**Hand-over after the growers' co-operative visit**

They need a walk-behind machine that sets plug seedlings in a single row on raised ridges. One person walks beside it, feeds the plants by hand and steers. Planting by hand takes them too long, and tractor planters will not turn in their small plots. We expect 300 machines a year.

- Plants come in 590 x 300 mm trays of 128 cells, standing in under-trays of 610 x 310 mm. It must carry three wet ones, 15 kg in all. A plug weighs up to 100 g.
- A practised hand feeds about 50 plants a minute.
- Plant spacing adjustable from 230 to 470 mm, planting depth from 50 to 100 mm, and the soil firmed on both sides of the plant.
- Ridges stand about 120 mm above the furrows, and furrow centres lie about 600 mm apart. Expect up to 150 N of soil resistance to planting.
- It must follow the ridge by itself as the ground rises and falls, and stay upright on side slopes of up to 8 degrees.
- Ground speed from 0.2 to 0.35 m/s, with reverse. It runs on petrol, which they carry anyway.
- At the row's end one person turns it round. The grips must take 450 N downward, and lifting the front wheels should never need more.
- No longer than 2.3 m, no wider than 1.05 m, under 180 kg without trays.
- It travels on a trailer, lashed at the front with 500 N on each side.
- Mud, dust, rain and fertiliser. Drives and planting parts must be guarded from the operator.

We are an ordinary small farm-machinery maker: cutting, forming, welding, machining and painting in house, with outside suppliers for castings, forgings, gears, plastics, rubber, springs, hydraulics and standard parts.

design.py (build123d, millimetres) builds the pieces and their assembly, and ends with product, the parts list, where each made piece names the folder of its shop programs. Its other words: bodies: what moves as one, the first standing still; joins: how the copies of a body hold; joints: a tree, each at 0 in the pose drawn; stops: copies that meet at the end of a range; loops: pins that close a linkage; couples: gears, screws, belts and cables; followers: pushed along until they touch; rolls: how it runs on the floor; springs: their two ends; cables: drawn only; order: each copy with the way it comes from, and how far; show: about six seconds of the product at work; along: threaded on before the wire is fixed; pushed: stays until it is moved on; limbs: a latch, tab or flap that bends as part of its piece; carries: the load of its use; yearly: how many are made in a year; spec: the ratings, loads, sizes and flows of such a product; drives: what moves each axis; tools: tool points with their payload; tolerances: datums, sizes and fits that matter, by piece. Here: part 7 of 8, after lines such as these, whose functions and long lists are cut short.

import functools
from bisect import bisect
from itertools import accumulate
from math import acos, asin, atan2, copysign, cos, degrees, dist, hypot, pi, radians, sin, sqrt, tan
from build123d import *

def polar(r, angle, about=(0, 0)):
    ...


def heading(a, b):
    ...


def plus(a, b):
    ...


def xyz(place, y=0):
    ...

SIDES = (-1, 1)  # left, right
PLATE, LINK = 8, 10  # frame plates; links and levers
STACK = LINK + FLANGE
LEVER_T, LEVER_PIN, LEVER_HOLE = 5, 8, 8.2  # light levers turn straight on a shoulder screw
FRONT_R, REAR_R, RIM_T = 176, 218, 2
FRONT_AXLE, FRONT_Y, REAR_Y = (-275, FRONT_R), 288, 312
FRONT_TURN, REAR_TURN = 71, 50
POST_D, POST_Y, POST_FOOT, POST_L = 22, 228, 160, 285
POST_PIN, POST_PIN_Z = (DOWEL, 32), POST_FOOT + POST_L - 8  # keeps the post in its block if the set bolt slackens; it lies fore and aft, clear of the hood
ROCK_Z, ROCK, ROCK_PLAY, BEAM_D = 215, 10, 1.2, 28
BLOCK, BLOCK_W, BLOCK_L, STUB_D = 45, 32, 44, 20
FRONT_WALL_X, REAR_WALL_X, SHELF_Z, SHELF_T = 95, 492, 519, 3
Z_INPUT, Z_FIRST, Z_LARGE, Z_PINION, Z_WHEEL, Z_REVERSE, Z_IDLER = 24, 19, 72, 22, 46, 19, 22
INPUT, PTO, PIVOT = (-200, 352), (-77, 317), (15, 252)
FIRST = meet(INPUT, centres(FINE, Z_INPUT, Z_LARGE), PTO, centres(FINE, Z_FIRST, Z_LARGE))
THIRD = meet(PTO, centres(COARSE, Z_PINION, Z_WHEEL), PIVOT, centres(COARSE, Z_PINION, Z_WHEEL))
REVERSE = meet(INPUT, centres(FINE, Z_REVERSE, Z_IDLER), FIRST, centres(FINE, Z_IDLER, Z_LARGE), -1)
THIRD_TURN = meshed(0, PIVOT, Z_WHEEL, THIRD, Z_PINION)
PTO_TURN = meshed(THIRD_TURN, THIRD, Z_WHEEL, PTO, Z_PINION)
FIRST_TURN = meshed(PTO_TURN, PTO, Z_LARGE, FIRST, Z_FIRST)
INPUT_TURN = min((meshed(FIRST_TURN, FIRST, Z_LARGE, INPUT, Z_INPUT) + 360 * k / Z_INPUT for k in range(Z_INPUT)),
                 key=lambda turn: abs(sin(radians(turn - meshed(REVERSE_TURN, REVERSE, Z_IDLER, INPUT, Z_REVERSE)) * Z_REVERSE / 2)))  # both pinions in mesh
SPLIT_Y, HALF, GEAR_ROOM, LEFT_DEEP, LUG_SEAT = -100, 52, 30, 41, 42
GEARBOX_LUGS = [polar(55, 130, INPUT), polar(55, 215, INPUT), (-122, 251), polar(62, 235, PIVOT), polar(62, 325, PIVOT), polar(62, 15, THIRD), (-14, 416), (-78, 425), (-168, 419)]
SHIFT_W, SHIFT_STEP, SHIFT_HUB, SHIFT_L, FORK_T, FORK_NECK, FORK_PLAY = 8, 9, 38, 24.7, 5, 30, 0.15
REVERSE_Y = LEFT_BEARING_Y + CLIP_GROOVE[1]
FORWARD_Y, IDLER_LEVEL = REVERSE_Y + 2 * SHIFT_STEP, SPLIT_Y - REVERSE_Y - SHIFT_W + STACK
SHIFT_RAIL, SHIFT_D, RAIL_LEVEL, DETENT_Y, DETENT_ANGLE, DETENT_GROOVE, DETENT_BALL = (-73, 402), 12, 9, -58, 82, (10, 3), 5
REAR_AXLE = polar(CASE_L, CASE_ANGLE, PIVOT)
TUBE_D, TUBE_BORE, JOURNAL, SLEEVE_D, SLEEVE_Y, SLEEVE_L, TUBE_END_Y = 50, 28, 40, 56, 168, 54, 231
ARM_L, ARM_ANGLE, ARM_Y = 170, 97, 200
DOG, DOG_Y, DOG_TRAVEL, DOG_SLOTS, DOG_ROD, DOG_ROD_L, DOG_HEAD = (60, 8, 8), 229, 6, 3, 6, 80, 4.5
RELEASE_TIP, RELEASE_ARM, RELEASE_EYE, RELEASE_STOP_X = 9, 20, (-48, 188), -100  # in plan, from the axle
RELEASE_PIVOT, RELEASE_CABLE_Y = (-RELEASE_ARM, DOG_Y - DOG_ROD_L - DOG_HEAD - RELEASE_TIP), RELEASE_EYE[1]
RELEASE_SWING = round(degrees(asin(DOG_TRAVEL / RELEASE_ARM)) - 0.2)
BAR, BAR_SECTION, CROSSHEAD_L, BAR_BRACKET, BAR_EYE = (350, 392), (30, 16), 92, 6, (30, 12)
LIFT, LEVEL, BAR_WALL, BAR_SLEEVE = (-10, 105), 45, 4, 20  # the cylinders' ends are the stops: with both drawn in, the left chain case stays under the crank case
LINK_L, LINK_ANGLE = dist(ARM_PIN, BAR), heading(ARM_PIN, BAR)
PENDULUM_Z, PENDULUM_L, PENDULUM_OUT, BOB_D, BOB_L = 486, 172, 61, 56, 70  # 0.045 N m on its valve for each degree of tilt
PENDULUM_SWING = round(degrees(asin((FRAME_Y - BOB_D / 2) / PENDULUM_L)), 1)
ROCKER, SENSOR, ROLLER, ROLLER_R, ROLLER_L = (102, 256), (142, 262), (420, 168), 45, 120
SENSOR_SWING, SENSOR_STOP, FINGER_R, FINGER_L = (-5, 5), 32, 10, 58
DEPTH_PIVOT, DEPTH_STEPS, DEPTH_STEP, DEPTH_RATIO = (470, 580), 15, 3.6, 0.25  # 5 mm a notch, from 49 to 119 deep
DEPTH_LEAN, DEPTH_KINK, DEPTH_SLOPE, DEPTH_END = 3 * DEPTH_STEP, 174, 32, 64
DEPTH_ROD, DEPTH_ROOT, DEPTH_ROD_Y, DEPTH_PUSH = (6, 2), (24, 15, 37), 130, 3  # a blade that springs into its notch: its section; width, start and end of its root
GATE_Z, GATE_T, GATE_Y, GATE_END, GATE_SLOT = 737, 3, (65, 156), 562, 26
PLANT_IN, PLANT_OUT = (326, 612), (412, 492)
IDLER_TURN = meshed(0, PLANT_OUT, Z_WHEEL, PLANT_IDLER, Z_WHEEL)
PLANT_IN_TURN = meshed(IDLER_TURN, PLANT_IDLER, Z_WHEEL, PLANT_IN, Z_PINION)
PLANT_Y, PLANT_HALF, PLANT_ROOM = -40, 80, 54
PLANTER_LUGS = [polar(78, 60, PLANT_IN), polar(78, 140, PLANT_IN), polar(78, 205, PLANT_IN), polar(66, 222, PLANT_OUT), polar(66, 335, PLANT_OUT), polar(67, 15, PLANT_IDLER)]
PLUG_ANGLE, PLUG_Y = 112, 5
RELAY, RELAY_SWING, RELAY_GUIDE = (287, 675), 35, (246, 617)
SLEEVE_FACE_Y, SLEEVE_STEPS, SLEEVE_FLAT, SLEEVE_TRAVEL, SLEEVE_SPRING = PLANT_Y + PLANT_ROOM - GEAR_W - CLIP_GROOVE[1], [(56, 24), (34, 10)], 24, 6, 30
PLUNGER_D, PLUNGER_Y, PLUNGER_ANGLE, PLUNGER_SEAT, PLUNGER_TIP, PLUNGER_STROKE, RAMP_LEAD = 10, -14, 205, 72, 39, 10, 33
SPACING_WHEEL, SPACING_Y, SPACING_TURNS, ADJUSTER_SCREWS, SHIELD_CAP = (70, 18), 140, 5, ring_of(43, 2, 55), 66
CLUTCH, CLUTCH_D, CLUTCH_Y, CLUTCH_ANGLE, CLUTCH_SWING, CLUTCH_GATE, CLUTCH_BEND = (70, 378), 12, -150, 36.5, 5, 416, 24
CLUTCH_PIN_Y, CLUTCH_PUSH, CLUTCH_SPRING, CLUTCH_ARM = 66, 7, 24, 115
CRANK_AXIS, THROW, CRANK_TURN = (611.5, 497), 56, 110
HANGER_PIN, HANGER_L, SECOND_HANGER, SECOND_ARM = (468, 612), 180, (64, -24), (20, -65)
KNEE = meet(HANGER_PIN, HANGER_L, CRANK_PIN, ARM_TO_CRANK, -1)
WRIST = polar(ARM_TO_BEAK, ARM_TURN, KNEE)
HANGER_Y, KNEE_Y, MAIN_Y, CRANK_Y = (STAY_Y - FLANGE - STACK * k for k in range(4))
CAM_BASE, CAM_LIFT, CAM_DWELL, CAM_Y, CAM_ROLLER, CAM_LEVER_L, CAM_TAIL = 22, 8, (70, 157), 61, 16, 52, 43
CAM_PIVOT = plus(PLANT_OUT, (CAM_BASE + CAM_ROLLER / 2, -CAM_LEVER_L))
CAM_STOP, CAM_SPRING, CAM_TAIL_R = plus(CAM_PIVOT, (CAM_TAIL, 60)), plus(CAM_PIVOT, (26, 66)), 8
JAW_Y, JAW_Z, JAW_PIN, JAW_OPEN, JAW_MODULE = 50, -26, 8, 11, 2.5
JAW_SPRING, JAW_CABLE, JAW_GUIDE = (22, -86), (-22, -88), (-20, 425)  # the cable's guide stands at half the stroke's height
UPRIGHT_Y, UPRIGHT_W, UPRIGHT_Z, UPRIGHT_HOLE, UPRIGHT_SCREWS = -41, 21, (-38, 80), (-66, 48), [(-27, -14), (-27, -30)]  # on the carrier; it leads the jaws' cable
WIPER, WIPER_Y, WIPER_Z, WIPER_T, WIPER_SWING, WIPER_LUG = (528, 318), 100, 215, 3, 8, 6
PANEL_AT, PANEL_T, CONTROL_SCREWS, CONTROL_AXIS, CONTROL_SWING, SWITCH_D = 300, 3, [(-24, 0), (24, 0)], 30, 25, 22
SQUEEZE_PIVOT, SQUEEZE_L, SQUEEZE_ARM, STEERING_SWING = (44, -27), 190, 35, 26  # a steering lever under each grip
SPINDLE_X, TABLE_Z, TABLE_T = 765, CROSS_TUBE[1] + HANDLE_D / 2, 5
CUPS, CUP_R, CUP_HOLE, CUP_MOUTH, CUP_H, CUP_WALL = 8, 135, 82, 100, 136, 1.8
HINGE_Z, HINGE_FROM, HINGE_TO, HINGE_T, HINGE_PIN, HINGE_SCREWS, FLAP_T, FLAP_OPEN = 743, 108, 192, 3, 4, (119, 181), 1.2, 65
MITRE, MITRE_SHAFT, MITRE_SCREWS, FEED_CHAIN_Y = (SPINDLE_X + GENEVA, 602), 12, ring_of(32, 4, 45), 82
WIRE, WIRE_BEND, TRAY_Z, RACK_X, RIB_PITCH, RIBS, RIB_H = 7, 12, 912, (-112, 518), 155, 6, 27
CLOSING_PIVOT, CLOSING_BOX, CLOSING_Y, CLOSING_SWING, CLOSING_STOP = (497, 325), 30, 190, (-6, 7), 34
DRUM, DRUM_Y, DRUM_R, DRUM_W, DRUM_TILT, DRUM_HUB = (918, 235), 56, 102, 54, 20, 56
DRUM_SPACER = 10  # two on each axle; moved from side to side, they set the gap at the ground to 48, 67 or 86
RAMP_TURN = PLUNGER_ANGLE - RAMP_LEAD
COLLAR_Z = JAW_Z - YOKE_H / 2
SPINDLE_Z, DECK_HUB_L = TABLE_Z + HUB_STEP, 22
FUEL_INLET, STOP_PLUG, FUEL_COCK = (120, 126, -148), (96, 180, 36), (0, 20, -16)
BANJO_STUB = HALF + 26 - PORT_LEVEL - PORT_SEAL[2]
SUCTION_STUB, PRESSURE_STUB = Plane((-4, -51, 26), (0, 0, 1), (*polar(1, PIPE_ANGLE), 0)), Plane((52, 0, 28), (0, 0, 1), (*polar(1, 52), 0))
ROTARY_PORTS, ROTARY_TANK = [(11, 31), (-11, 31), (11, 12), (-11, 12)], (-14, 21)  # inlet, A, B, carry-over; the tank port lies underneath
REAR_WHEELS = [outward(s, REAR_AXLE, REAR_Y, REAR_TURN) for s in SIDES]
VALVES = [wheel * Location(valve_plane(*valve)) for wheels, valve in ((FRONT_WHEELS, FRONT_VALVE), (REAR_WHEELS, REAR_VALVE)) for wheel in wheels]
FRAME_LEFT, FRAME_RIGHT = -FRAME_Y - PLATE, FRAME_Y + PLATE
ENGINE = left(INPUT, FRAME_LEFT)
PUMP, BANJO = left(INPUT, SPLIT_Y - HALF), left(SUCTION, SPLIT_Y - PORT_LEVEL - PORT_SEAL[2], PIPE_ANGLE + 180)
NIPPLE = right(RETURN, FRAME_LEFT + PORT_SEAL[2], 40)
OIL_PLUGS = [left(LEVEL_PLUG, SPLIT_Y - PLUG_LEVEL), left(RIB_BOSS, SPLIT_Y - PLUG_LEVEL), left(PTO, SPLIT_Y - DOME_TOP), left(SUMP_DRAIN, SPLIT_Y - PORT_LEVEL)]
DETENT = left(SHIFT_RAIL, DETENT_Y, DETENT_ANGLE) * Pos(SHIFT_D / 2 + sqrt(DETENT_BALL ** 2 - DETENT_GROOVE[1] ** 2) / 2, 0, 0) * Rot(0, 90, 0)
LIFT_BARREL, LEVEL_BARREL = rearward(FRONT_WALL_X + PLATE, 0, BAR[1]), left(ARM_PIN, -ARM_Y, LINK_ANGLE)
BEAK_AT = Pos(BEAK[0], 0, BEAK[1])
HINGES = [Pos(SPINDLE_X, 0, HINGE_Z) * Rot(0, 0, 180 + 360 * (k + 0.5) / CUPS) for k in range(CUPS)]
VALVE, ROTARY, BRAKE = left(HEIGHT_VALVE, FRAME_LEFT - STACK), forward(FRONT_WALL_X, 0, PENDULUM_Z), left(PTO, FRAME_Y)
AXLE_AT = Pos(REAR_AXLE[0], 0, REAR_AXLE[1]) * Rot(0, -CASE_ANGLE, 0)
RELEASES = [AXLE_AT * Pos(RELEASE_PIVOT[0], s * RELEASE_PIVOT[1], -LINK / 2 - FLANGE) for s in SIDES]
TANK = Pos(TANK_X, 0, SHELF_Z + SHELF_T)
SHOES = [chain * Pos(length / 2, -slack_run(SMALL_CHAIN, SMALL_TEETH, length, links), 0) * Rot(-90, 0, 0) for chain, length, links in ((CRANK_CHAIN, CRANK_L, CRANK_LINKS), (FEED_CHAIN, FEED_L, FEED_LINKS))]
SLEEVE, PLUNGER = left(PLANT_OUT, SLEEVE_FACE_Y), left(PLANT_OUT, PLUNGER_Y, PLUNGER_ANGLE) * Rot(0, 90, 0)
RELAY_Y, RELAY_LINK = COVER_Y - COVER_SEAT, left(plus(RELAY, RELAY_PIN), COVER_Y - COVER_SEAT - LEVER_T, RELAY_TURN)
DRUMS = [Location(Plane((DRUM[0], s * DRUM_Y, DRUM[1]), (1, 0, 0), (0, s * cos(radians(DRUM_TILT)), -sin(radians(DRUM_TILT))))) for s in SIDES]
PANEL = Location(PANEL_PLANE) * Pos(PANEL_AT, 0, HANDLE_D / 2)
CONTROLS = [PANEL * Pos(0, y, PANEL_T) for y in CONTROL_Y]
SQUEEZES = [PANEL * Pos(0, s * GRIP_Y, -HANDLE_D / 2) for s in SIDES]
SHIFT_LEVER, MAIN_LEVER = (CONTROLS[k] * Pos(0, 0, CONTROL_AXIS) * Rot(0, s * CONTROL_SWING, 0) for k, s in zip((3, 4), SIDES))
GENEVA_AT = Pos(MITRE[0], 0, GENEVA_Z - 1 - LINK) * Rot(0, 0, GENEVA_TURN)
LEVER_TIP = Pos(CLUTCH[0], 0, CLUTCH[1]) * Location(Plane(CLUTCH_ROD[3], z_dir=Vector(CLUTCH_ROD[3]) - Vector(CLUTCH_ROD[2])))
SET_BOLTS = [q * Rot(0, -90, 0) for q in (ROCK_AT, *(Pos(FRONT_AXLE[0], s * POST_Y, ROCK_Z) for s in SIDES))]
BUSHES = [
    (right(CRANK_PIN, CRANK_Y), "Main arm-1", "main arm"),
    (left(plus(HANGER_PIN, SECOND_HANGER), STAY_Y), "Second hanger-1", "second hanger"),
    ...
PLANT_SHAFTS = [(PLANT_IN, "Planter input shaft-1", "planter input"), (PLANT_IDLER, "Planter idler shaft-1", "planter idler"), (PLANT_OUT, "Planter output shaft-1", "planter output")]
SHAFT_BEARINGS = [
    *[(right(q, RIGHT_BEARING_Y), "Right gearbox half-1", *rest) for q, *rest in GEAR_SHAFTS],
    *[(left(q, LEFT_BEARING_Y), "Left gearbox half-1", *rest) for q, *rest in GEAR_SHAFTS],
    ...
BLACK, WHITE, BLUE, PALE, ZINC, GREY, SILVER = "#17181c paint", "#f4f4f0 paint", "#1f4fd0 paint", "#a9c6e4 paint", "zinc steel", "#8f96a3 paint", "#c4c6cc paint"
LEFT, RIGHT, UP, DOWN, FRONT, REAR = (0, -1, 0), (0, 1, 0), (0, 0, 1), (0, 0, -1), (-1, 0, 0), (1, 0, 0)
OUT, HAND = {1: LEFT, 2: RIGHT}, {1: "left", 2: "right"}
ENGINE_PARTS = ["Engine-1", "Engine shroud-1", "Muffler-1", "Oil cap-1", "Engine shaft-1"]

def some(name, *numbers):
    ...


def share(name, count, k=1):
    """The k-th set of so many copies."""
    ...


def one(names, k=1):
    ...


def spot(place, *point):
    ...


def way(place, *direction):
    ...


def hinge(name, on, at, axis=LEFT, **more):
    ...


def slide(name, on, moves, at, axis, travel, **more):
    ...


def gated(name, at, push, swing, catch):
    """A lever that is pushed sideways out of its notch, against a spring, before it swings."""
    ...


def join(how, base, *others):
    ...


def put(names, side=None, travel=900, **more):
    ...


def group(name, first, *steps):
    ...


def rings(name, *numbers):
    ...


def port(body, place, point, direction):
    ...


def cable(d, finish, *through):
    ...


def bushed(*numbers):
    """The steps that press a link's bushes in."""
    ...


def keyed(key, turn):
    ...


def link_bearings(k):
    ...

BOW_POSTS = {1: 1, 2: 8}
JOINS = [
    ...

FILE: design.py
    *(j for k in HAND for j in (
        *join("weld", f"Inner shell-{k}", *one("Case sleeve, Axle housing", k), *share("Case post", 4, k)), *join("press", f"Case post-{BOW_POSTS[k]}", f"Chain bow-{k}"), *join("weld", f"Case sleeve-{k}", f"Case arm-{k}"), *join("press", f"Case sleeve-{k}", *share("Case bush", 2, k)),
        *join("press", f"Outer shell-{k}", *one("Case cap, Mud seal", k)), *join("press", f"Axle housing-{k}", *share("Axle bearing outer", 2, k)), *join("press", f"Rear axle-{k}", *share("Axle bearing inner", 2, k)),
        *join("weld", f"Case rib-{k}", *one("Inner shell, Case sleeve, Axle housing, Release bracket", k)), *join("weld", f"Release bracket-{k}", f"Anchor-{k + 4}"), *join("weld", f"Sprocket hub-{k}", f"Wheel sprocket-{k}"),
        *join("weld", f"Rear hub-{k}", *one("Hub flange, Hub pilot", k)), *join("weld", "Feed guard plate-1", f"Feed guard band-{k}"), *join("press", "Cheek-1", f"Cheek dowel-{k}"),
        *join("weld", f"Axle beam-{k}", "Axle block-1", f"Axle block-{k + 1}"), *join("weld", f"Front post-{k}", f"Stub axle-{k}"), *join("press", f"Front post-{k}", f"Post pin-{k}"), *join("press", f"Link boss-{k}", *share("Link bearing outer", 2, k)),
        *join("press", "Cross shaft-1", *one("Output bearing inner, Tube bearing inner", k)), *join("press", f"{HAND[k].title()} pivot tube-1", f"Tube bearing outer-{k}", f"Shaft seal-{4 - k}"),
        *join("weld", "Crosshead-1", *one("Bar bracket, Guide sleeve", k)), *join("weld", f"Balance bar-{k}", *one("Bar bracket, Bar eye", k)), *join("press", f"Guide sleeve-{k}", *share("Guide bush", 2, k)), *join("press", f"Stop plate-{k}", f"Stop pin-{k + 1}"),
        *join("weld", f"{HAND[k].title()} jaw collar-1", *one("Jaw, Jaw yoke", k)), *join("weld", one("Left cheek, Cheek")[k - 1], *one("Rear cross tube, Rack beam")), *join("weld", "Rack beam-1", f"Rack socket-{k}"),
        *join("weld", "Guard rail-1", *one("Guard leg, Upper strap, Lower strap", k)), *join("weld", f"Rack rail-{k}", *share("Rack rib", RIBS)), *join("weld", f"Rack bearer-{k}", *share("Rack rib", RIBS)),
        *join("weld", f"Rack loop-{k}", *some("Rack rib", *((1, 2), (RIBS - 1, RIBS))[k - 1])), *join("weld", "Rack bearer-2", *one("Rack post, Rack gusset", k)), *join("weld", f"Rack post-{k}", f"Rack gusset-{k}"),
        *join("weld", "Closing arm-1", *one("Closing eye, Drum bracket", k)), *join("weld", f"Drum disc-{k}", *one("Drum hub, Drum band", k)))),
    *(j for k, hub in enumerate(("Hub-1", "Hub-2", "Spindle housing-1"), 1) for j in join("press", hub, *share("Hub bearing outer", 2, k))),
    *(j for k, (_, housing, shaft, _) in enumerate(SHAFT_BEARINGS, 1) for j in ([f"Shaft bearing outer-{k}", housing, "press"], [f"Shaft bearing inner-{k}", shaft, "press"])),
    *([f"Link bush-{k}", link, "press"] for k, (_, link, _) in enumerate(BUSHES, 1)),
    *join("press", "Right gearbox half-1", "Output bearing outer-1", "Shaft seal-1", *share("End cap", 2), *some("Case dowel", 1, 2)), *join("press", "Left gearbox half-1", "Output bearing outer-2"),
    *join("press", "Right planter half-1", "Breather plug-1", "End cap-3", *some("Shaft seal", 4, 5), *some("Case dowel", 3, 4)), *join("press", "Left planter half-1", "Shaft seal-6"),
    *join("press", "Input pinion-1", *one("Engine shaft, Reverse pinion")), *join("press", "PTO shaft-1", *one("PTO bearing ring, Brake pin")), *join("weld", "Planter plate-1", *share("Anchor", 2), "Feed guard post-1"), *join("weld", "Spine-1", "Long anchor-1"),
    *join("weld", "Right frame plate-1", "Anchor-7"), *join("weld", "Rear wall-1", "Anchor-8"), *join("weld", "Rear cross tube-1", "Anchor-9"), *join("weld", "Shift rail-1", "Shift fork-1"), *join("weld", "Clutch sleeve-1", "Clutch ramp-1"),
    *join("press", "Clutch sleeve-1", *share("Sleeve pin", 2)), *join("weld", "Main arm-1", *one("Knee pin, Wrist pin")), *join("press", "Knee-1", "Knee bush-1"), *join("weld", "Carrier plate-1", "Link boss-2"),
    *join("glue", "Cowl-1", "Bonnet-1"), *join("press", "Shield plate-1", "Shield cap-1"), *join("press", "Tank-1", "Tank grommet-1"), *join("press", "Depth rocker-1", "Stop pin-1"), *join("weld", "Depth rocker-1", "Anchor-4"),
    *join("weld", "Pendulum-1", "Bob-1"), *join("weld", "Crosshead-1", "Bar sleeve-1"), *join("weld", "Hood bracket-1", *share("Weld nut", 2)), *join("weld", "Feed guard band-1", "Shoe nut-1"), *join("weld", "Feed back plate-1", "Back plate post-1"),
    *join("press", "Clutch lever-1", *one("Clutch grip, Clutch pin")), *join("weld", "Clutch hub-1", "Clutch arm-1"), *join("weld", "Shield plate-1", *one("Shield band, Belt band")),
    *join("weld", "Crank-1", "Crank shaft-1"), *join("weld", "First hanger-1", *one("Hanger sleeve, Link boss")), *join("weld", "Beak carrier-1", *one("Carrier plate, Funnel")),
    *join("weld", "Handle-1", *one("Rear cross tube, Panel, Table")), *join("press", "Handle-1", *share("Handle plug", 2)), *join("weld", "Table-1", "Spindle housing-1", *share("Table post", 4)), *join("weld", "Depth gate-1", "End plate-1", "Anchor-3"), *join("weld", "Rack beam-1", *one("Gate arm, Cable guide")),
    *join("press", "Depth rod-1", "Depth grip-1"), *join("weld", "Geneva crank-1", "Geneva lock-1"), *join("press", "Geneva crank-1", "Geneva pin-1"),
    *join("weld", "Spindle-1", "Geneva wheel-1"), *join("weld", "Deck-1", *one("Deck rim, Deck hub")), *join("snap", "Deck-1", *share("Cup", CUPS)), *join("weld", "Rack bearer-1", "Rack strut-1"),
    *([f"Flap pin-{k}", f"Hinge bracket-{k}", "press"] for k in range(1, CUPS + 1)),
    *(j for k in (1, 2, 3) for j in (*([f"Under tray-{k}", rib, "rests"] for rib in share("Rack rib", 2, k)), [f"Cell tray-{k}", f"Under tray-{k}", "rests"])),
]

LINK_WAY, CAM_SWING = xyz(polar(1, LINK_ANGLE)), 9
DEPTH_SWING, BLADE_ROOT = round(DEPTH_STEP * (DEPTH_STEPS // 2), 1), DEPTH_PIVOT[1] + DEPTH_ROOT[2] + 1
POST_RISE, POST_DROP = ROCK_Z - BLOCK_L / 2 - FRONT_R - STUB_D / 2, POST_PIN_Z - POST_PIN[0] / 2 - ROCK_Z - BLOCK_L / 2
BLADE_BEND = round(degrees(DEPTH_PUSH / (GATE_Z - GATE_T - BLADE_ROOT)), 2)
JOINTS = [
    hinge("crank", "frame", xyz(CRANK_AXIS, CRANK_Y)),
    *(hinge(name, "frame", xyz(q, SPLIT_Y)) for name, q in (("engine shaft", INPUT), ("first shaft", FIRST), ("pto shaft", PTO), ("third shaft", THIRD), ("cross shaft", PIVOT))),
    *(hinge(name, "frame", xyz(q, PLANT_Y)) for q, _, name in PLANT_SHAFTS),
    hinge("reverse idler", "frame", xyz(REVERSE, REVERSE_Y)),
    hinge("shift lever", "frame", spot(SHIFT_LEVER, 0, 0, 0), RIGHT, range=(0, 2 * CONTROL_SWING), holds_by=one("Shift base, Shift lever")),
    slide("shift rail", "frame", "shift rail", xyz(SHIFT_RAIL, DETENT_Y), LEFT, (0, 2 * SHIFT_STEP)),
    slide("sliding gear", "first shaft", "sliding gear", xyz(FIRST, FORWARD_Y), LEFT, (0, 2 * SHIFT_STEP)),
    slide("detent ball", "frame", "detent ball", spot(DETENT, 0, 0, 0), way(DETENT, *UP), (0, 1)),
    slide("plunger", "frame", "plunger", spot(PLUNGER, 0, 0, PLUNGER_SEAT), way(PLUNGER, *DOWN), (0, PLUNGER_STROKE)),
    slide("clutch sleeve", "planter output", "clutch sleeve", spot(SLEEVE, 0, 0, 0), LEFT, (0, SLEEVE_TRAVEL)),
    slide("lift", "frame", "balance bar", xyz(BAR), REAR, LIFT),
    hinge("level rod", "balance bar", xyz(BAR, -ARM_Y)),
    slide("level", "level rod", "level barrel", xyz(BAR, -ARM_Y - STACK / 2), LINK_WAY, (-LEVEL, LEVEL)),
    hinge("lift link", "balance bar", xyz(BAR, ARM_Y)),
    *(j for k, s in zip(HAND, SIDES) for j in (hinge(f"{HAND[k]} case", "frame", xyz(PIVOT, s * (SLEEVE_Y + SLEEVE_L / 2)), RIGHT), hinge(f"{HAND[k]} wheel", f"{HAND[k]} case", xyz(REAR_AXLE, s * REAR_Y)))),
    *(j for k, s in zip(HAND, SIDES) for j in (
        hinge(f"{HAND[k]} steering lever", "frame", spot(SQUEEZES[k - 1], *xyz(SQUEEZE_PIVOT)), range=(0, STEERING_SWING), holds_by="hand"),
        hinge(f"{HAND[k]} release", f"{HAND[k]} case", spot(RELEASES[k - 1], 0, 0, STACK / 2), way(AXLE_AT, 0, 0, s), range=(0, RELEASE_SWING)),
        slide(f"{HAND[k]} dog", f"{HAND[k]} wheel", f"{HAND[k]} dog", xyz(REAR_AXLE, s * DOG_Y), OUT[k], (0, DOG_TRAVEL)))),
    hinge("front axle", "frame", (FRONT_AXLE[0], 0, ROCK_Z), REAR, range=(-ROCK, ROCK), holds_by="load"),
    *(j for k, s in zip(HAND, SIDES) for j in (
        slide(f"{HAND[k]} post", "front axle", f"{HAND[k]} post", (FRONT_AXLE[0], s * POST_Y, ROCK_Z), DOWN, (-POST_RISE, POST_DROP), holds_by=[f"Set bolt-{k + 1}", f"Front post-{k}"]),
        hinge(f"{HAND[k]} front wheel", f"{HAND[k]} post", xyz(FRONT_AXLE, s * FRONT_Y)))),
    hinge("pendulum", "frame", (FRONT_WALL_X, 0, PENDULUM_Z), REAR, range=(-PENDULUM_SWING, PENDULUM_SWING), holds_by="load"),
    hinge("depth lever", "frame", xyz(DEPTH_PIVOT, DEPTH_ROD_Y), range=(DEPTH_LEAN - DEPTH_SWING, DEPTH_LEAN + DEPTH_SWING), after={"depth blade": BLADE_BEND}, holds_by=one("Depth rod, Depth gate")),
    hinge("depth rocker", "frame", xyz(ROCKER, FRAME_LEFT)),
    hinge("sensor arm", "depth rocker", xyz(SENSOR, FRAME_LEFT - STACK), range=SENSOR_SWING),
    hinge("sensor roller", "sensor arm", xyz(ROLLER)),
    slide("height spool", "depth rocker", "height spool", spot(VALVE, 0, 0, 15), REAR, (-6, 6)),
    gated("clutch lever", xyz(CLUTCH), CLUTCH_PUSH, (0, CLUTCH_SWING), one("Clutch lever, Clutch gate")),
    hinge("spacing wheel", "frame", xyz(PLANT_IN, SPACING_Y), range=(-180 * SPACING_TURNS, 180 * SPACING_TURNS), holds_by=one("Pulley adjuster, Spacing wheel")),
    hinge("main clutch lever", "frame", spot(MAIN_LEVER, 0, 0, 0), range=(0, 2 * CONTROL_SWING), holds_by=one("Control base, Control lever", 4)),
    hinge("bell crank", "frame", xyz(RELAY, RELAY_Y - LEVER_T / 2), range=(0, RELAY_SWING)),
    hinge("relay link", "bell crank", spot(RELAY_LINK, 0, 0, LEVER_T / 2)),
    hinge("wiper", "frame", xyz(WIPER), range=(-WIPER_SWING, 0)),
    hinge("first hanger", "frame", xyz(HANGER_PIN, HANGER_Y)),
    hinge("second hanger", "frame", xyz(plus(HANGER_PIN, SECOND_HANGER), HANGER_Y)),
    hinge("main arm", "first hanger", xyz(KNEE, KNEE_Y)),
    hinge("knee", "main arm", xyz(KNEE, KNEE_Y)),
    hinge("parallel arm", "knee", xyz(plus(KNEE, SECOND_ARM), KNEE_Y)),
    hinge("beak", "main arm", xyz(WRIST, KNEE_Y)),
    hinge("cam lever", "frame", xyz(CAM_PIVOT, FRAME_RIGHT), RIGHT, range=(0, CAM_SWING)),
    *(hinge(f"{HAND[k]} jaw", "beak", spot(BEAK_AT, 0, s * JAW_Y, JAW_Z), (s, 0, 0), range=(0, JAW_OPEN)) for k, s in zip(HAND, SIDES)),
    hinge("feed shaft", "frame", xyz(MITRE)),
    hinge("geneva crank", "frame", xyz(MITRE), DOWN),

    hinge("carousel", "frame", (SPINDLE_X, 0, SPINDLE_Z), UP),
    *(hinge(f"flap {k}", "carousel", spot(place, CUP_R, 0, 0), way(place, 1, 0, 0), range=(-FLAP_OPEN, 0) if k == 1 else (0, FLAP_OPEN)) for k, place in enumerate(HINGES, 1)),
    hinge("closing arm", "frame", xyz(CLOSING_PIVOT), range=CLOSING_SWING, holds_by="load"),
    *(hinge(f"{HAND[k]} closing wheel", "closing arm", spot(drum, 0, 0, DRUM_SPACER + DRUM_HUB / 2), way(drum, 0, 0, 1)) for k, drum in zip(HAND, DRUMS)),
    *(hinge(name, "frame", spot(CONTROLS[k - 1], 0, 0, CONTROL_AXIS), RIGHT, range=(-CONTROL_SWING, CONTROL_SWING), holds_by=one("Control base, Control lever", k)) for k, name in ((1, "throttle lever"), (2, "lift lever"), (3, "brake lever"))),
]

COUPLES = [
    {"follows": "planter output", "drive": "crank", "between": some("Planting sprocket", 1, 2), "belt": "Crank chain-1"},
    {"follows": "pto shaft", "drive": "planter input", "between": one("Sprung pulley, Control pulley"), "belt": "Belt-1"},
    {"follows": "feed shaft", "drive": "planter output", "between": ["Feed sprocket-1", "Planting sprocket-3"], "belt": "Feed chain-1"},
    {"follows": "shift rail", "drive": "shift lever", "ratio": SHIFT_STEP / CONTROL_SWING, "cable": True},
    {"follows": "bell crank", "drive": "main clutch lever", "ratio": RELAY_SWING / CONTROL_SWING / 2, "cable": True},
    {"follows": "plunger", "drive": "clutch lever.turn", "ratio": PLUNGER_STROKE / CLUTCH_SWING, "cable": True},
    *({"follows": f"{HAND[k]} release", "drive": f"{HAND[k]} steering lever", "ratio": RELEASE_SWING / STEERING_SWING, "cable": True} for k in HAND),
    *({"follows": f"{HAND[k]} wheel", "drive": "cross shaft", "between": one("Wheel sprocket, Drive sprocket", k), "belt": f"Wheel chain-{k}"} for k in HAND),
    *({"follows": follows, "drive": drive, "ratio": ratio, "between": between} for follows, drive, ratio, *between in (
        ("planter idler", "planter output", -1, "Gear-1", "Clutch gear-1"), ("planter input", "planter idler", -Z_WHEEL / Z_PINION, "Pinion-2", "Gear-1"),
        ("first shaft", "pto shaft", -Z_LARGE / Z_FIRST, "First shaft-1", "Large gear-1"), ("engine shaft", "first shaft", -Z_LARGE / Z_INPUT, "Input pinion-1", "Sliding gear-1"),
        ("reverse idler", "engine shaft", -Z_REVERSE / Z_IDLER, "Reverse idler-1", "Reverse pinion-1"),
        ("third shaft", "pto shaft", -Z_PINION / Z_WHEEL, "Third gear-1", "Pinion-1"), ("cross shaft", "third shaft", -Z_PINION / Z_WHEEL, "Output gear-1", "Third shaft-1"), ("right jaw", "left jaw", 1, "Jaw yoke-2", "Jaw yoke-1"))),
    {"follows": "geneva crank", "drive": "feed shaft", "ratio": 1, "between": one("Mitre output, Mitre input"), "unit": True},
    {"follows": "left jaw", "drive": "cam lever", "ratio": -CAM_TAIL / (JAW_CABLE[1] + JAW_Y), "cable": True},
    {"follows": "depth rocker", "drive": "depth lever", "ratio": DEPTH_RATIO, "cable": True},
    # The sensor arm hangs on the lift cable, which pulls one way only: with the lever at "lower", the ridge lifts the arm
    {"follows": "sensor arm", "drive": "lift lever", "ratio": SENSOR_SWING[1] / CONTROL_SWING, "cable": True},
]

DIAGONAL = {k: way(drum, 0, 0, 1) for k, drum in zip(HAND, DRUMS)}
ORDER = [
    # The welded frame
    group("hood bracket", "Hood bracket-1", put(share("Weld nut", 2), DOWN)),
    put("Left frame plate-1"), put("Engine bed-1", UP), put(share("Axle hanger", 2), DOWN), put("Front wall-1", UP), put("Right frame plate-1", RIGHT), put("Right pivot tube-1", RIGHT), put("Spine-1", REAR), put("Spine sleeve-1", LEFT),
    put("Planter plate-1", RIGHT), put("Rear wall-1", REAR), put("Closing cross tube-1", DOWN), put("Tank shelf-1", UP), put("@hood bracket", UP), put("Bumper-1", FRONT), put("Long anchor-1", LEFT),
    put(some("Anchor", 1, 2, 7) + ["Feed guard post-1"], RIGHT), put(["Anchor-8", *share("Wiper lug", 2)], REAR), put("Spring lug-1", LEFT),
    *(put(one("Stop plate, Bumper tab", k), OUT[k]) for k in HAND),
    # Lift, pendulum and ridge sensor
    put(one("Lift barrel, Lift rod"), DOWN), put("Lift bolt-1", FRONT),
    group("balance bar", "Crosshead-1", put(share("Guide sleeve", 2) + ["Bar sleeve-1"], REAR), *(put(name, OUT[k]) for k in HAND for name in one("Bar bracket, Balance bar, Bar eye", k)),
          put(some("Guide bush", 1, 3), FRONT), put(some("Guide bush", 2, 4), REAR)),
    put("@balance bar", path=[(60, 0, 0), (0, 0, -400)]), put("Lock nut-4", path=[(40, 0, 0), (0, 0, -400)]), put(share("Guide rod", 2), REAR), put(share("Guide screw", 2), path=[(-40, 0, 0), (0, 0, 60), (-600, 0, 0)]),
    put(one("Rotary valve, Rotary spool"), FRONT), put(share("Rotary valve screw", 2), FRONT), group("pendulum", "Pendulum-1", put("Bob-1", DOWN)), put("@pendulum", path=[(-250, 0, 0), (0, 0, 600)]), put("Pendulum screw-1", LEFT),
    group("sensor arm", "Sensor arm-1", *bushed(12), put("Sensor roller-1", RIGHT), put("Roller screw-1", RIGHT)),
    group("depth rocker", "Depth rocker-1", put("Anchor-4", LEFT), *bushed(11), put("Stop pin-1", LEFT), put("@sensor arm", LEFT), put("Pivot screw-11", LEFT), put(one("Valve, Spool"), LEFT), put(share("Valve screw", 2), LEFT)),
    put("@depth rocker", LEFT), put("Plate pivot screw-1", LEFT),
    # Brake, engine and transmission
    put(one("PTO bearing housing, PTO bearing ring"), RIGHT), put(one("Brake housing, Brake drum"), DOWN), put(share("PTO bearing bolt", 2), RIGHT), put(share("PTO bearing nut", 2), path=[(0, -30, 0), (-40, 0, 0), (0, 0, -400)]),
    put(ENGINE_PARTS, UP), put(share("Engine bolt", 4), DOWN), put("Heat shield-1", LEFT), put(share("Heat shield bolt", 2), LEFT), put("Engine key-1", path=[xyz(polar(8, INPUT_TURN)), (0, -600, 0)]),
    group("reverse pinion", "Reverse pinion-1", keyed("Short key-4", INPUT_TURN), put("Input pinion-1", RIGHT)), put("@reverse pinion", LEFT),
    group("pto shaft", "PTO shaft-1", keyed("Long key-1", PTO_TURN), put("Large gear-1", RIGHT), put("Pinion-1", LEFT), put("PTO spacer-1", LEFT)),
    group("third shaft", "Third shaft-1", keyed("Third key-1", THIRD_TURN), put("Third gear-1", RIGHT), put("Short spacer-1", RIGHT)),
    group("cross shaft", "Cross shaft-1", keyed("Output key-1", 0), put("Output gear-1", LEFT)),
    group("shift rail", "Shift rail-1", put("Shift fork-1", LEFT), put("Rail seal-1", RIGHT)),
    group("first shaft", "First shaft-1", keyed("Feather key-1", FIRST_TURN), put("Sliding gear-1", LEFT), put("Shaft circlip-1", LEFT), keyed("@shift rail", heading(FIRST, SHIFT_RAIL))),
    group("reverse idler", "Reverse idler-1", *bushed(5)),
    group("left gearbox half", "Left gearbox half-1", put(rings("Shaft bearing", 4, 5, 6), RIGHT), put(rings("Output bearing", 2), RIGHT), put("@reverse idler", RIGHT), put("Pivot screw-5", RIGHT),
          put([*share("Bonded seal", len(OIL_PLUGS)), "Port seal-1"], LEFT), put(one("Filler plug, Level plug, Shaft plug, Suction banjo") + share("Drain plug", 2), LEFT)),
    group("gearbox", "Right gearbox half-1", put(rings("Shaft bearing", 1, 2, 3), LEFT), put(rings("Output bearing", 1), LEFT), put(some("Case dowel", 1, 2), LEFT),
          *(put(f"@{name}", LEFT) for name in ("pto shaft", "third shaft", "cross shaft", "first shaft", "left gearbox half")), put(share("Gearbox screw", len(GEARBOX_LUGS)), LEFT), put(["Shaft seal-1", *share("End cap", 2)], RIGHT),
          put(one("Detent, Detent ball"), way(DETENT, *UP))),
    put("Shaft seal-2", LEFT), put("@gearbox", LEFT), put(share("Mounting screw", 3), RIGHT), put(share("Engine face screw", 3), LEFT),
    *(put(name, path=[(0, 30, 0), (0, 0, 60), (0, 600, 0)]) for name in ("Port seal-2", "Return nipple-1")), put(one("Pump, Pump shaft"), LEFT), put(share("Pump screw", 4), LEFT),
    group("left pivot tube", "Left pivot tube-1", put("Pivot flange-1", RIGHT), put("Shaft seal-3", RIGHT)), put("@left pivot tube", LEFT), put(share("Pivot flange bolt", 3), LEFT),
    put("Brake pin-1", path=[xyz(polar(34, PTO_TURN - 90)), (0, -25, 0), (0, 0, -400)]), put("Pulley key-1", path=[xyz(polar(10, PTO_TURN)), (0, 600, 0)]), put("Sprung pulley-1", RIGHT), put("Pulley screw-1", path=[xyz(polar(50, PTO_TURN)), (0, 600, 0)]),
    # Planting gearbox and linkage
    *(group(name, shaft, keyed(f"Short key-{k}", turn), put(gear, RIGHT), put(f"Long spacer-{k}", LEFT)) for k, ((_, shaft, name), gear, turn) in enumerate(zip(PLANT_SHAFTS, ("Pinion-2", "Gear-1"), (PLANT_IN_TURN, IDLER_TURN)), 1)),
    group("clutch sleeve", "Clutch sleeve-1", keyed("Clutch ramp-1", RAMP_TURN), put(share("Sleeve pin", 2), RIGHT)),
    group("planter output", "Planter output shaft-1", put("Shaft circlip-2", RIGHT), put("Clutch gear-1", RIGHT), keyed("Feather key-2", 0), put("@clutch sleeve", LEFT), put("Sleeve spring-1", LEFT), put("Clutch spacer-1", LEFT)),
    group("left planter half", "Left planter half-1", put(rings("Shaft bearing", 10, 11, 12), RIGHT)),
    group("planter", "Right planter half-1", put(rings("Shaft bearing", 7, 8, 9), LEFT), put(some("Case dowel", 3, 4), LEFT), keyed("Breather plug-1", PLUG_ANGLE),
          *(put(f"@{name}", LEFT) for _, _, name in PLANT_SHAFTS), put("@left planter half", LEFT), put(share("Planter screw", len(PLANTER_LUGS)), LEFT), keyed(one("Plunger body, Plunger pin"), PLUNGER_ANGLE),
          put([*some("Shaft seal", 4, 5), "End cap-3"], RIGHT), put("Shaft seal-6", LEFT)),
    put("@planter", LEFT), put(some("Mounting screw", 4, 5, 6, 7), RIGHT),
    put(one("Planter cover, Hanger stay"), LEFT), put(share("Cover bolt", 3) + ["Stay bolt-1"], LEFT), put("Neck-1", LEFT),
    put("Bell crank-1", LEFT), put("Relay link-1", LEFT), put(share("Lever screw", 3), LEFT),
    group("knee", "Knee-1", *bushed(4), put("Knee bush-1", LEFT)), group("second hanger", "Second hanger-1", *bushed(2, 3)),
    group("first hanger", "First hanger-1", put(one("Hanger sleeve, Link boss"), LEFT), *bushed(16, 17), *link_bearings(1)),
    group("linkage", "Main arm-1", put(one("Knee pin, Wrist pin"), RIGHT), *bushed(1), put("@knee", RIGHT), put("@first hanger", RIGHT), put("Pin washer-1", RIGHT), put("End bolt-7", RIGHT),
          put("@second hanger", RIGHT), put("Pivot screw-3", RIGHT), put("Parallel arm-1", LEFT), put("Pivot screw-4", RIGHT)),
    put("@linkage", LEFT), put("Pivot screw-2", LEFT),
    group("crank", "Crank shaft-1", put("Crank-1", RIGHT)),
    group("crank case", "Crank case-1", put(rings("Shaft bearing", 13, 15), LEFT), put(rings("Shaft bearing", 14), LEFT), put("@crank", RIGHT), put("Chain shoe-1", path=[way(SHOES[0], 0, 0, 32), (0, -300, 0)])),
    put("@crank case", LEFT), put(share("Neck screw", 3) + ["Hanger screw-1"], LEFT), put("Pivot screw-1", RIGHT),
    put("Crank key-1", path=[(8, 0, 0), (0, -600, 0)]), put("Crank key-2", path=[xyz(polar(8, CRANK_TURN)), (0, -600, 0)]), put(some("Planting sprocket", 1, 2), LEFT), put(some("End washer", 3, 5), LEFT), put(some("End bolt", 3, 5), LEFT),
    put("Crank chain-1", in_place="wound"), put("Crank case lid-1", LEFT), put(share("Lid bolt", 2), LEFT), put("Mud flap-1", LEFT), put(share("Flap washer", 4), LEFT), put(share("Flap bolt", 4), LEFT),
    *(group(f"{HAND[k]} jaw", f"Jaw yoke-{k}", put(f"{HAND[k].title()} jaw collar-1", DOWN), put(f"Jaw-{k}", OUT[3 - k]), *([put("Spring seat screw-2", UP), put("Spring seat nut-2", DOWN)] if k == 1 else [])) for k in HAND),
    group("beak", "Beak carrier-1", put("Carrier plate-1", LEFT), put("Funnel-1", UP), put("Spring seat screw-1", DOWN), put("Spring seat nut-1", UP), put("Jaw spring-1", DOWN), put("@left jaw", DOWN), put("@right jaw", RIGHT), put(share("Jaw pin", 2), FRONT), put(share("Jaw clip", 2), LEFT, 20),
          put("Link boss-2", RIGHT), *bushed(6), *link_bearings(2), put("Cable upright-1", FRONT), put(share("Upright screw", 2), FRONT)),
    put("@beak", RIGHT), put(["Pivot screw-6", "Pin washer-2"], RIGHT), put("End bolt-8", RIGHT),
    put("Cam collar-1", RIGHT), put("Collar screw-2", UP), put("Cam key-1", path=[(8, 0, 0), (0, 600, 0)]), group("cam lever", "Cam lever-1", *bushed(14), put("Cam follower-1", RIGHT), put("Follower nut-1", LEFT)), put("@cam lever", RIGHT), put(["Cam spring-1", "Plate pivot screw-2"], RIGHT),
    put("Jaw cam-1", RIGHT), put("Planting sprocket-3", RIGHT), put("End washer-4", RIGHT), put("End bolt-4", RIGHT), put("Pulley key-2", path=[xyz(polar(10, PLANT_IN_TURN)), (0, 600, 0)]), 
    put(one("Control pulley, Pulley adjuster, Spacing wheel"), RIGHT), put("Pulley screw-2", path=[xyz(polar(50, PLANT_IN_TURN)), (0, 600, 0)]),
    # Rear frame, clutch and carousel
    group("depth lever", "Depth hub-1", put("Depth rod-1", LEFT), put(share("Blade screw", 2), LEFT), *bushed(15)),
    group("rear frame", "Rear cross tube-1", put("Left cheek-1", LEFT), put("Cheek-1", RIGHT), put(["Rack beam-1", "Anchor-9"], UP), *(put(f"Rack socket-{k}", OUT[k]) for k in HAND), put("Gate arm-1", UP), put("Cable guide-1", FRONT), put("Guide spacer-1", FRONT), put("Guide bolt-1", path=[(0, -62, 0), (-600, 0, 0)]), put("Guide nut-1", path=[(0, 15, 0), (-600, 0, 0)]),
          put("Depth gate-1", UP), put(share("Gate arm bolt", 2), LEFT), put(["End plate-1", "Anchor-3"], LEFT, 60),
          put("@depth lever", path=[(0, -6, 0), (-45, 0, 0), (0, 0, -700)]), put("Pivot screw-16", LEFT), put("Depth grip-1", xyz(polar(1, DEPTH_SLOPE))), put("Handle-1", REAR), put(one("Table, Panel"), UP), put(share("Table post", 4), UP), put("Spindle housing-1", DOWN),
          put(share("Handle plug", 2), FRONT)),
    put("@rear frame", UP), put(share("Cheek bolt", 2), LEFT), put(share("Cheek dowel", 2) + share("Cheek bolt", 2, 2), path=[(0, 20, 0), (0, 0, -24), (900, 0, 0)]),
    put("Clutch gate-1", LEFT), put(share("Gate bolt", 2), LEFT),
    put("Clutch spring-1", DOWN), put("Lever collar-1", DOWN),
    group("clutch lever", "Clutch lever-1", put("Clutch grip-1", way(LEVER_TIP, 0, 0, 1))), put("@clutch lever", LEFT), put("Collar screw-1", DOWN),
    group("clutch arm", "Clutch arm-1", put("Clutch hub-1", RIGHT)), put("@clutch arm", RIGHT), put("Clutch pin-1", path=[(0, 0, 30), (0, 600, 0)]),
    put("Belt-1", in_place="wound"), put(share("Shield post", 3), RIGHT), group("shield", "Shield plate-1", put(one("Shield band, Belt band"), LEFT), put("Shield cap-1", RIGHT)), put("@shield", RIGHT), put(share("Shield bolt", 3) + share("Adjuster screw", 2), RIGHT),
    *(put(one("Control base, Control lever", k), way(PANEL, *UP)) for k in (1, 2, 3, 4)), put(one("Shift base, Shift lever"), way(PANEL, *UP)), put("Stop switch-1", way(PANEL, *UP)),
    *(put(one("Steering base, Steering lever", k), way(PANEL, *DOWN)) for k in HAND), put(share("Steering bolt", 4), way(PANEL, *UP)),
    put(share("Control bolt", 2 * len(CONTROLS)) + ["Switch nut-1"], way(PANEL, *DOWN)),
    group("back plate", "Feed back plate-1", put("Back plate post-1", RIGHT)),
    group("mitre box", one("Mitre box, Mitre input, Mitre output"), put("@back plate", RIGHT), put(share("Back plate screw", 2), RIGHT), keyed("Limiter key-1", 0),
          put("Feed sprocket-1", RIGHT), put("Feed washer-1", RIGHT), put("Feed screw-1", RIGHT), put("Mitre key-1", way(GENEVA_AT, *REAR))),
    put("@mitre box", DOWN), put(some("Table screw", 5, 6, 7, 8), UP), put("Feed chain-1", in_place="wound"),
    group("wiper", "Wiper-1", put("Wiper rubber-1", UP), put(share("Lip washer", 6), UP), put(share("Lip screw", 6), UP)), put("@wiper", REAR),
    *(put(f"Lever screw-{k + 3}", path=[(0, 30 * s, 0), (0, 0, -400)]) for k, s in zip(HAND, SIDES)), put("Wiper spring-1", LEFT),
    group("feed guard", "Feed guard plate-1", put(share("Feed guard band", 2), LEFT), put("Shoe nut-1", way(SHOES[1], *DOWN)), put("Chain shoe-2", path=[way(SHOES[1], 0, 0, 30), (0, -300, 0)])),
    put("@feed guard", path=[(0, 38, 0), (15, 0, 0), (0, 0, -70), (1300, 0, 0)]), put(share("Feed guard bolt", 2), path=[(0, 20, 0), (0, 0, -40), (1300, 0, 0)]),
    group("geneva crank", "Geneva crank-1", put(one("Geneva lock, Geneva pin"), UP)), put("@geneva crank", UP), put("Geneva set screw-1", way(GENEVA_AT, *FRONT)),
    put(rings("Hub bearing", 5), UP), put("Hub spacer-3", DOWN), put(rings("Hub bearing", 6), DOWN), group("spindle", "Spindle-1", put("Geneva wheel-1", UP), keyed("Short key-3", 0)), put("@spindle", UP),
    put("Hub washer-3", DOWN), put("Lock nut-3", DOWN),
    group("guard frame", "Guard rail-1", put(share("Guard leg", 2) + share("Upper strap", 2), UP), put(share("Lower strap", 2), DOWN)), put("@guard frame", REAR), put(share("Leg bolt", 4), UP),
    put("Outlet plate-1", UP), put(share("Table screw", 4), UP),
    *(group(f"flap {k}", f"Hinge bracket-{k}", put(f"Flap-{k}", DOWN), put(f"Flap pin-{k}", way(place, *REAR))) for k, place in enumerate(HINGES, 1)),
    group("deck", "Deck-1", put(one("Deck rim, Deck hub"), DOWN), *(put(f"@flap {k}", DOWN) for k in range(1, CUPS + 1)), put(share("Deck screw", 2 * CUPS), UP), put(share("Cup", CUPS), UP)),
    put("@deck", UP), put("End washer-6", UP), put("End bolt-6", UP),
    put("Guard-1", path=[(170, 0, 0), (0, 0, -800)]), *(put(share("Guard knob", 2, k) + share("Guard screw", 2, k), OUT[k]) for k in HAND),
    # Closing wheels
    *(group(f"{HAND[k]} drum", f"Drum disc-{k}", put(one("Drum hub, Drum band", k), DIAGONAL[k]), *bushed(16 + 2 * k, 17 + 2 * k)) for k in HAND),
    group("closing arm", "Closing arm-1", put(share("Closing eye", 2), FRONT), put(share("Drum bracket", 2), DOWN), *bushed(9, 10),
          *(step for k in HAND for step in (put(f"Scraper-{k}", DIAGONAL[k]), put(share("Scraper bolt", 2, k), DIAGONAL[k]), put(f"Drum spacer-{2 * k - 1}", DIAGONAL[k]), put(f"@{HAND[k]} drum", DIAGONAL[k]),
                                          put(f"Drum spacer-{2 * k}", DIAGONAL[k]), put(f"Drum screw-{k}", DIAGONAL[k])))),
    put("@closing arm", REAR), *(put([f"Pivot screw-{k + 8}", f"Stop pin-{k + 1}"], OUT[k]) for k in HAND),
    # Chain cases and wheels
    *(step for k in HAND for step in (
        put(rings("Tube bearing", k), OUT[k]), put(f"Sprocket key-{k}", REAR, 30),
        group(f"{HAND[k]} sprocket", f"Sprocket hub-{k}", put(f"Wheel sprocket-{k}", OUT[k])),
        group(f"{HAND[k]} axle", f"Rear axle-{k}", keyed(f"Draw key-{k}", REAR_TURN), put(f"Dog spring-{k}", OUT[3 - k]), put(f"Dog screw-{k}", OUT[3 - k]), put(f"@{HAND[k]} sprocket", OUT[3 - k]),
              put(f"Thrust washer-{k}", OUT[k]), put(f"Axle circlip-{2 * k}", OUT[k])),
        group(f"{HAND[k]} release", f"Release lever-{k}", *bushed((13, 22)[k - 1])),
        group(f"{HAND[k]} case", f"Inner shell-{k}", put(one("Case sleeve, Axle housing", k), OUT[3 - k]), put(f"Case rib-{k}", OUT[3 - k]), put(one("Case arm, Release bracket", k), OUT[3 - k]),
              put(f"Anchor-{k + 4}", way(AXLE_AT, *UP)), put(share("Case post", 4, k), OUT[k]), put(f"Chain bow-{k}", OUT[k]),
              put(f"Case bush-{2 * k - 1}", OUT[3 - k]), put(rings("Axle bearing", 2 * k - 1), path=[tuple(-17 * c for c in OUT[k]), (0, 0, 400)]),
              put([f"Case bush-{2 * k}", *rings("Axle bearing", 2 * k)], OUT[k]), put(f"@{HAND[k]} axle", OUT[k]), put(f"Axle circlip-{2 * k - 1}", OUT[3 - k]),
              put(f"@{HAND[k]} release", way(AXLE_AT, *UP)), put(f"Pivot screw-{k + 11}", way(AXLE_AT, *UP))),
        put(f"@{HAND[k]} case", OUT[k]), put(f"Case circlip-{k}", OUT[k]), put(f"Drive sprocket-{k}", OUT[k]), put(f"End washer-{k}", OUT[k]), put(f"End bolt-{k}", OUT[k]),
        put(f"Wheel chain-{k}", in_place="wound"), put(f"Outer shell-{k}", OUT[k]), put(share("Case screw", 3, k) + one("Case cap, Mud seal", k), OUT[k]))),
    put(one("Level barrel, Level rod"), LEFT), put(some("Pivot screw", 14, 15), LEFT), group("lift link", "Lift link-1", *bushed(7, 8)), put("@lift link", RIGHT), put(some("Pivot screw", 7, 8), RIGHT),
    *(group(f"valved rim {k}", rim, put(f"Tyre valve-{k}", way(valve, *DOWN), 40), *(put(f"{name}-{k}", path=[way(valve, 0, 0, far), (0, (-1) ** k * 200, 0)]) for name, far in (("Valve nut", 20.5), ("Valve cap", 7.1))))
      for k, (rim, valve) in enumerate(zip(some("Front rim", 1, 3) + some("Rear rim", 1, 3), VALVES), 1)),
    *(group(f"set bolt {k}", f"Set bolt-{k}", put(f"Jam nut-{k}", way(place, *DOWN))) for k, place in enumerate(SET_BOLTS, 1)),
    group("front axle", "Axle block-1", *(put(name, OUT[k]) for k in HAND for name in (f"Axle beam-{k}", f"Axle block-{k + 1}"))), put("@front axle", DOWN), put("Rock pin-1", FRONT), put("@set bolt 1", DOWN),
    *(step for k in HAND for step in (
        group(f"{HAND[k]} post", f"Front post-{k}", put(f"Stub axle-{k}", OUT[k])), put(f"@{HAND[k]} post", DOWN), put(f"@set bolt {k + 1}", FRONT), put(f"Post pin-{k}", FRONT),
        group(f"{HAND[k]} front wheel", f"Front rim-{2 * k}", put(one("Hub, Front tyre", k), OUT[k]), put(f"@valved rim {k}", OUT[k]), put(share("Front rim bolt", 5, k), OUT[3 - k]), put(share("Square washer", 5, k), OUT[k]),
              put(share("Front rim nut", 5, k), OUT[k]), put(rings("Hub bearing", 2 * k - 1), OUT[3 - k]), put(f"Hub spacer-{k}", OUT[k]), put(rings("Hub bearing", 2 * k), OUT[k])),
        put(f"@{HAND[k]} front wheel", OUT[k]), put(f"Hub washer-{k}", OUT[k]), put(f"Lock nut-{k}", OUT[k]),
        group(f"{HAND[k]} rear hub", f"Rear hub-{k}", put(f"Hub flange-{k}", OUT[k]), put(f"Hub pilot-{k}", OUT[k])),
        group(f"{HAND[k]} wheel", f"Rear rim-{2 * k}", put(f"Rear tyre-{k}", OUT[k]), put(f"@valved rim {k + 2}", OUT[k]), put(share("Rear rim bolt", 6, k), OUT[3 - k]), put(share("Rear rim nut", 6, k), OUT[k]),
              put(f"@{HAND[k]} rear hub", OUT[3 - k]), put(share("Spring washer", 3, k), OUT[k]), put(share("Hub bolt", 3, k), OUT[k])),
        put(f"@{HAND[k]} wheel", OUT[k]), put(f"Cross bolt-{k}", path=[way(REAR_WHEELS[k - 1], 0, -60, 0), way(REAR_WHEELS[k - 1], 0, 0, 400)]), put(f"Cross nut-{k}", path=[way(REAR_WHEELS[k - 1], 0, 20, 0), way(REAR_WHEELS[k - 1], 0, 0, 400)]))),
    # Tank, rack and hood
    put("Tank-1", UP), put(share("Tank bolt", 4), UP), *(put(some("Tank nut", k, k + 2), path=[(0, 0, -12), tuple(600 * c for c in OUT[k])]) for k in HAND),
    group("rack", "Rack bearer-2", put(share("Rack rib", RIBS), UP), put("Rack bearer-1", DOWN), put(share("Rack rail", 2), UP), *(put(f"Rack loop-{k}", OUT[k]) for k in HAND), put(share("Rack post", 2) + ["Rack strut-1"], DOWN), put(share("Rack gusset", 2), DOWN)),
    put("@rack", UP), put("Strut bolt-1", LEFT), *(step for k in HAND for step in (put(f"Rack bolt-{k}", OUT[k]), put(f"Rack nut-{k}", path=[tuple(-15 * c for c in OUT[k]), (-900, 0, 0)]))),
    put(share("Hood pad", 2), path=[(0, 0, 80), (-900, 0, 0)]), group("hood", "Cowl-1", put("Bonnet-1", DOWN), put("Tank grommet-1", UP)), put("@hood", path=[(0, 0, 60), (-1000, 0, 0)]),
    put(share("Hood washer", 2), path=[(0, 0, 80), (-900, 0, 0)]), put(share("Hood screw", 2) + ["Tank cap-1"], path=[(0, 0, 80), (-900, 0, 0)]), put(share("Under tray", 3), UP), put(share("Cell tray", 3), UP),
]

# Electrics: the engine's magneto is the only source (primary about 200 V, under 1 A peak). The red lead takes its primary from the engine's
# plug to the stop button, and the black lead returns to its earth pin; the pressed button earths the ignition, which stops wheels, planter and pump.
# Oil, 2.9 l/min: sump, pump, flow divider; from there 0.5 l/min through the levelling valve and 2.4 through the height valve, each back to the sump by its own hose.
# Each control cable ends in an M6 adjuster with two nuts, in its anchor
HOSE = "black rubber"
OUTLET, PORT_A, PORT_B, INLET = ((-22, 9, 38), UP), ((8, -8, 38), UP), ((-8, 8, 38), UP), ((38, 0, 15), FRONT)
ROTARY_IN, ROTARY_A, ROTARY_B, ROTARY_OUT = (["frame", spot(ROTARY, 33, *q), LEFT if k else RIGHT] for k, q in enumerate(ROTARY_PORTS))


def lead(control, y):
    """The way of a control cable from the handle, under the carousel and over the planter, to the hood."""
    return [*control, ((1060, y, 850), (-1, 0, -0.5)), ((985, y, 700), (-0.5, 0, -1)), ((900, y, 655), FRONT), ((740, y, 655), FRONT), ((600, y, 690), (-1, 0, 0.3)), ((470, y, 708), FRONT), ((330, y, 703), FRONT),
            ((222, y, 630), (-0.6, 0, -1))]


def right_lead(y, outer):
    """The same way on the right, outside the chain guard and the belt shield."""
    return [((1060, y + 8, 850), (-1, -0.2, -0.5)), ((985, y, 700), (-0.5, 0, -1)), ((925, y + 6, 652), (-1, 0.6, -0.3)), ((860, outer - 6, 645), (-1, 0.4, 0)), ((560, outer + 6, 650), FRONT), ((330, outer + 6, 682), FRONT)]


def lever_end(k):
    """A control lever pulls its wire when it is drawn back."""
    body, arm = (("throttle lever", 14), ("lift lever", 14), ("brake lever", 14))[k]
    return [port(body, CONTROLS[k], (-9, 0, CONTROL_AXIS + arm), FRONT), port("frame", CONTROLS[k], (-45, 0, CONTROL_AXIS + arm), FRONT)]


def squeeze_end(k):
    (x, z), s = plus(SQUEEZE_PIVOT, polar(SQUEEZE_ARM, -90 - STEERING_SWING / 2)), SIDES[k - 1]
    return [port(f"{HAND[k]} steering lever", SQUEEZES[k - 1], (x - 5, 0, z), FRONT), port("frame", SQUEEZES[k - 1], (0, 0, z), FRONT), port("frame", SQUEEZES[k - 1], (-45, 0, z), FRONT), ((1190, s * 150, 838), (-1, -0.5 * s, 0.1))]


def release_end(k):
    """Along the chain case to the steering clutch."""
    y = SIDES[k - 1] * RELEASE_CABLE_Y
    return [port(f"{HAND[k]} case", AXLE_AT, (-200, 0.95 * y, 10), REAR), port(f"{HAND[k]} case", AXLE_AT, (RELEASE_STOP_X, y, 0), REAR), port(f"{HAND[k]} release", AXLE_AT, (RELEASE_EYE[0] - 8, y, 0), REAR)]


CABLES = [
    cable(14, GREY, port("frame", PUMP * Location(SUCTION_STUB), (0, 0, 20), UP), port("frame", BANJO, (26, 0, BANJO_STUB), FRONT)),
    cable(10, HOSE, port("frame", PUMP * Location(PRESSURE_STUB), (0, 0, 42), UP), ((-38, -170, 436), (1, 0, 0.4)), ((40, -140, 482), (1, 0.8, 0.4)), ROTARY_IN),
    # The levelling hoses hang in loops over the clutch lever, long enough for the full swing of the left arm
    cable(8, HOSE, ROTARY_A, ((70, -128, 466), (0.3, -1, -0.3)), ((122, -176, 430), (1, -0.1, -0.9)), ((142, -178, 366), (-0.2, 0, -1)), ["level barrel", (100, -192, 326), (-1, -0.4, 0)],
          port("level barrel", LEVEL_BARREL, (70, -44, STACK / 2), RIGHT)),
    cable(8, HOSE, ROTARY_B, ((90, -134, 490), (0.3, -1, -0.3)), ((152, -176, 446), (1, -0.1, -0.9)), ((176, -178, 366), (-0.2, 0, -1)), ["level barrel", (132, -194, 314), (-1, -0.4, 0)],
          port("level barrel", LEVEL_BARREL, (96, -44, STACK / 2), RIGHT)),
    cable(8, HOSE, ROTARY_OUT, ((83, -64, 440), DOWN), ((130, -66, 385), (1, 0, -0.3)), ((255, -75, 370), REAR), ((282, -75, 345), DOWN), port("depth rocker", VALVE, *INLET)),
    cable(8, HOSE, port("depth rocker", VALVE, *PORT_B), ((190, -130, 365), UP), ((150, -75, 455), (-0.4, 1, 0.3)), ((130, -28, 459), (-0.2, 1, 0)), port("frame", LIFT_BARREL, (0, 34, 22), LEFT)),
    cable(8, HOSE, port("depth rocker", VALVE, *PORT_A), ((220, -134, 352), UP), ((228, -70, 452), (0.3, 1, 0.3)), ((248, -24, 459), (0.7, 0.7, 0)), port("frame", LIFT_BARREL, (0, 34, 165), LEFT)),
    cable(8, HOSE, port("depth rocker", VALVE, *OUTLET), ((158, -128, 345), (-0.8, 0, 0.6)), ((115, -95, 410), (-0.6, 0.4, 0.6)), ((70, -80, 428), FRONT), ((24, -50, 452), (-0.7, 1, 0.1)), port("frame", NIPPLE, (24, 0, 20), FRONT)),
    cable(8, HOSE, port("frame", ROTARY, (ROTARY_TANK[0], -33, ROTARY_TANK[1]), LEFT), ((48, 29, 420), (-1, 0.1, -0.5)), ((-14, 28, 392), FRONT), port("frame", NIPPLE, (0, 0, 34), DOWN)),
    cable(7, HOSE, port("frame", TANK, FUEL_COCK, RIGHT), ((-30, 68, 496), (-0.6, 1, -0.3)), port("frame", ENGINE, FUEL_INLET, FRONT)),  # petrol, falling all the way
    # The jaws' wire hangs in the anchor and the cam lever pushes its sheath, whose arch to the beak has slack for the whole stroke
    cable(5, HOSE, (xyz(plus(CAM_STOP, (0, 7)), FRAME_RIGHT + 7), DOWN), ["cam lever", (CAM_STOP[0], FRAME_RIGHT + 7, CAM_PIVOT[1] + CAM_TAIL_R), DOWN],
          ["cam lever", (CAM_STOP[0], FRAME_RIGHT + 7, CAM_PIVOT[1] - 30), DOWN], ((REAR_WALL_X + 7, 56, 370), (1, -0.3, -0.8)), ((REAR_WALL_X + 24, 18, 360), (0, -1, 0.2)), ((REAR_WALL_X + PLATE + 7, *JAW_GUIDE), UP),
          port("beak", BEAK_AT, (UPRIGHT_HOLE[0], UPRIGHT_Y, UPRIGHT_HOLE[1]), LEFT), ["beak", spot(BEAK_AT, *JAW_CABLE, 15), DOWN], ["left jaw", spot(BEAK_AT, *JAW_CABLE, COLLAR_Z), DOWN]),
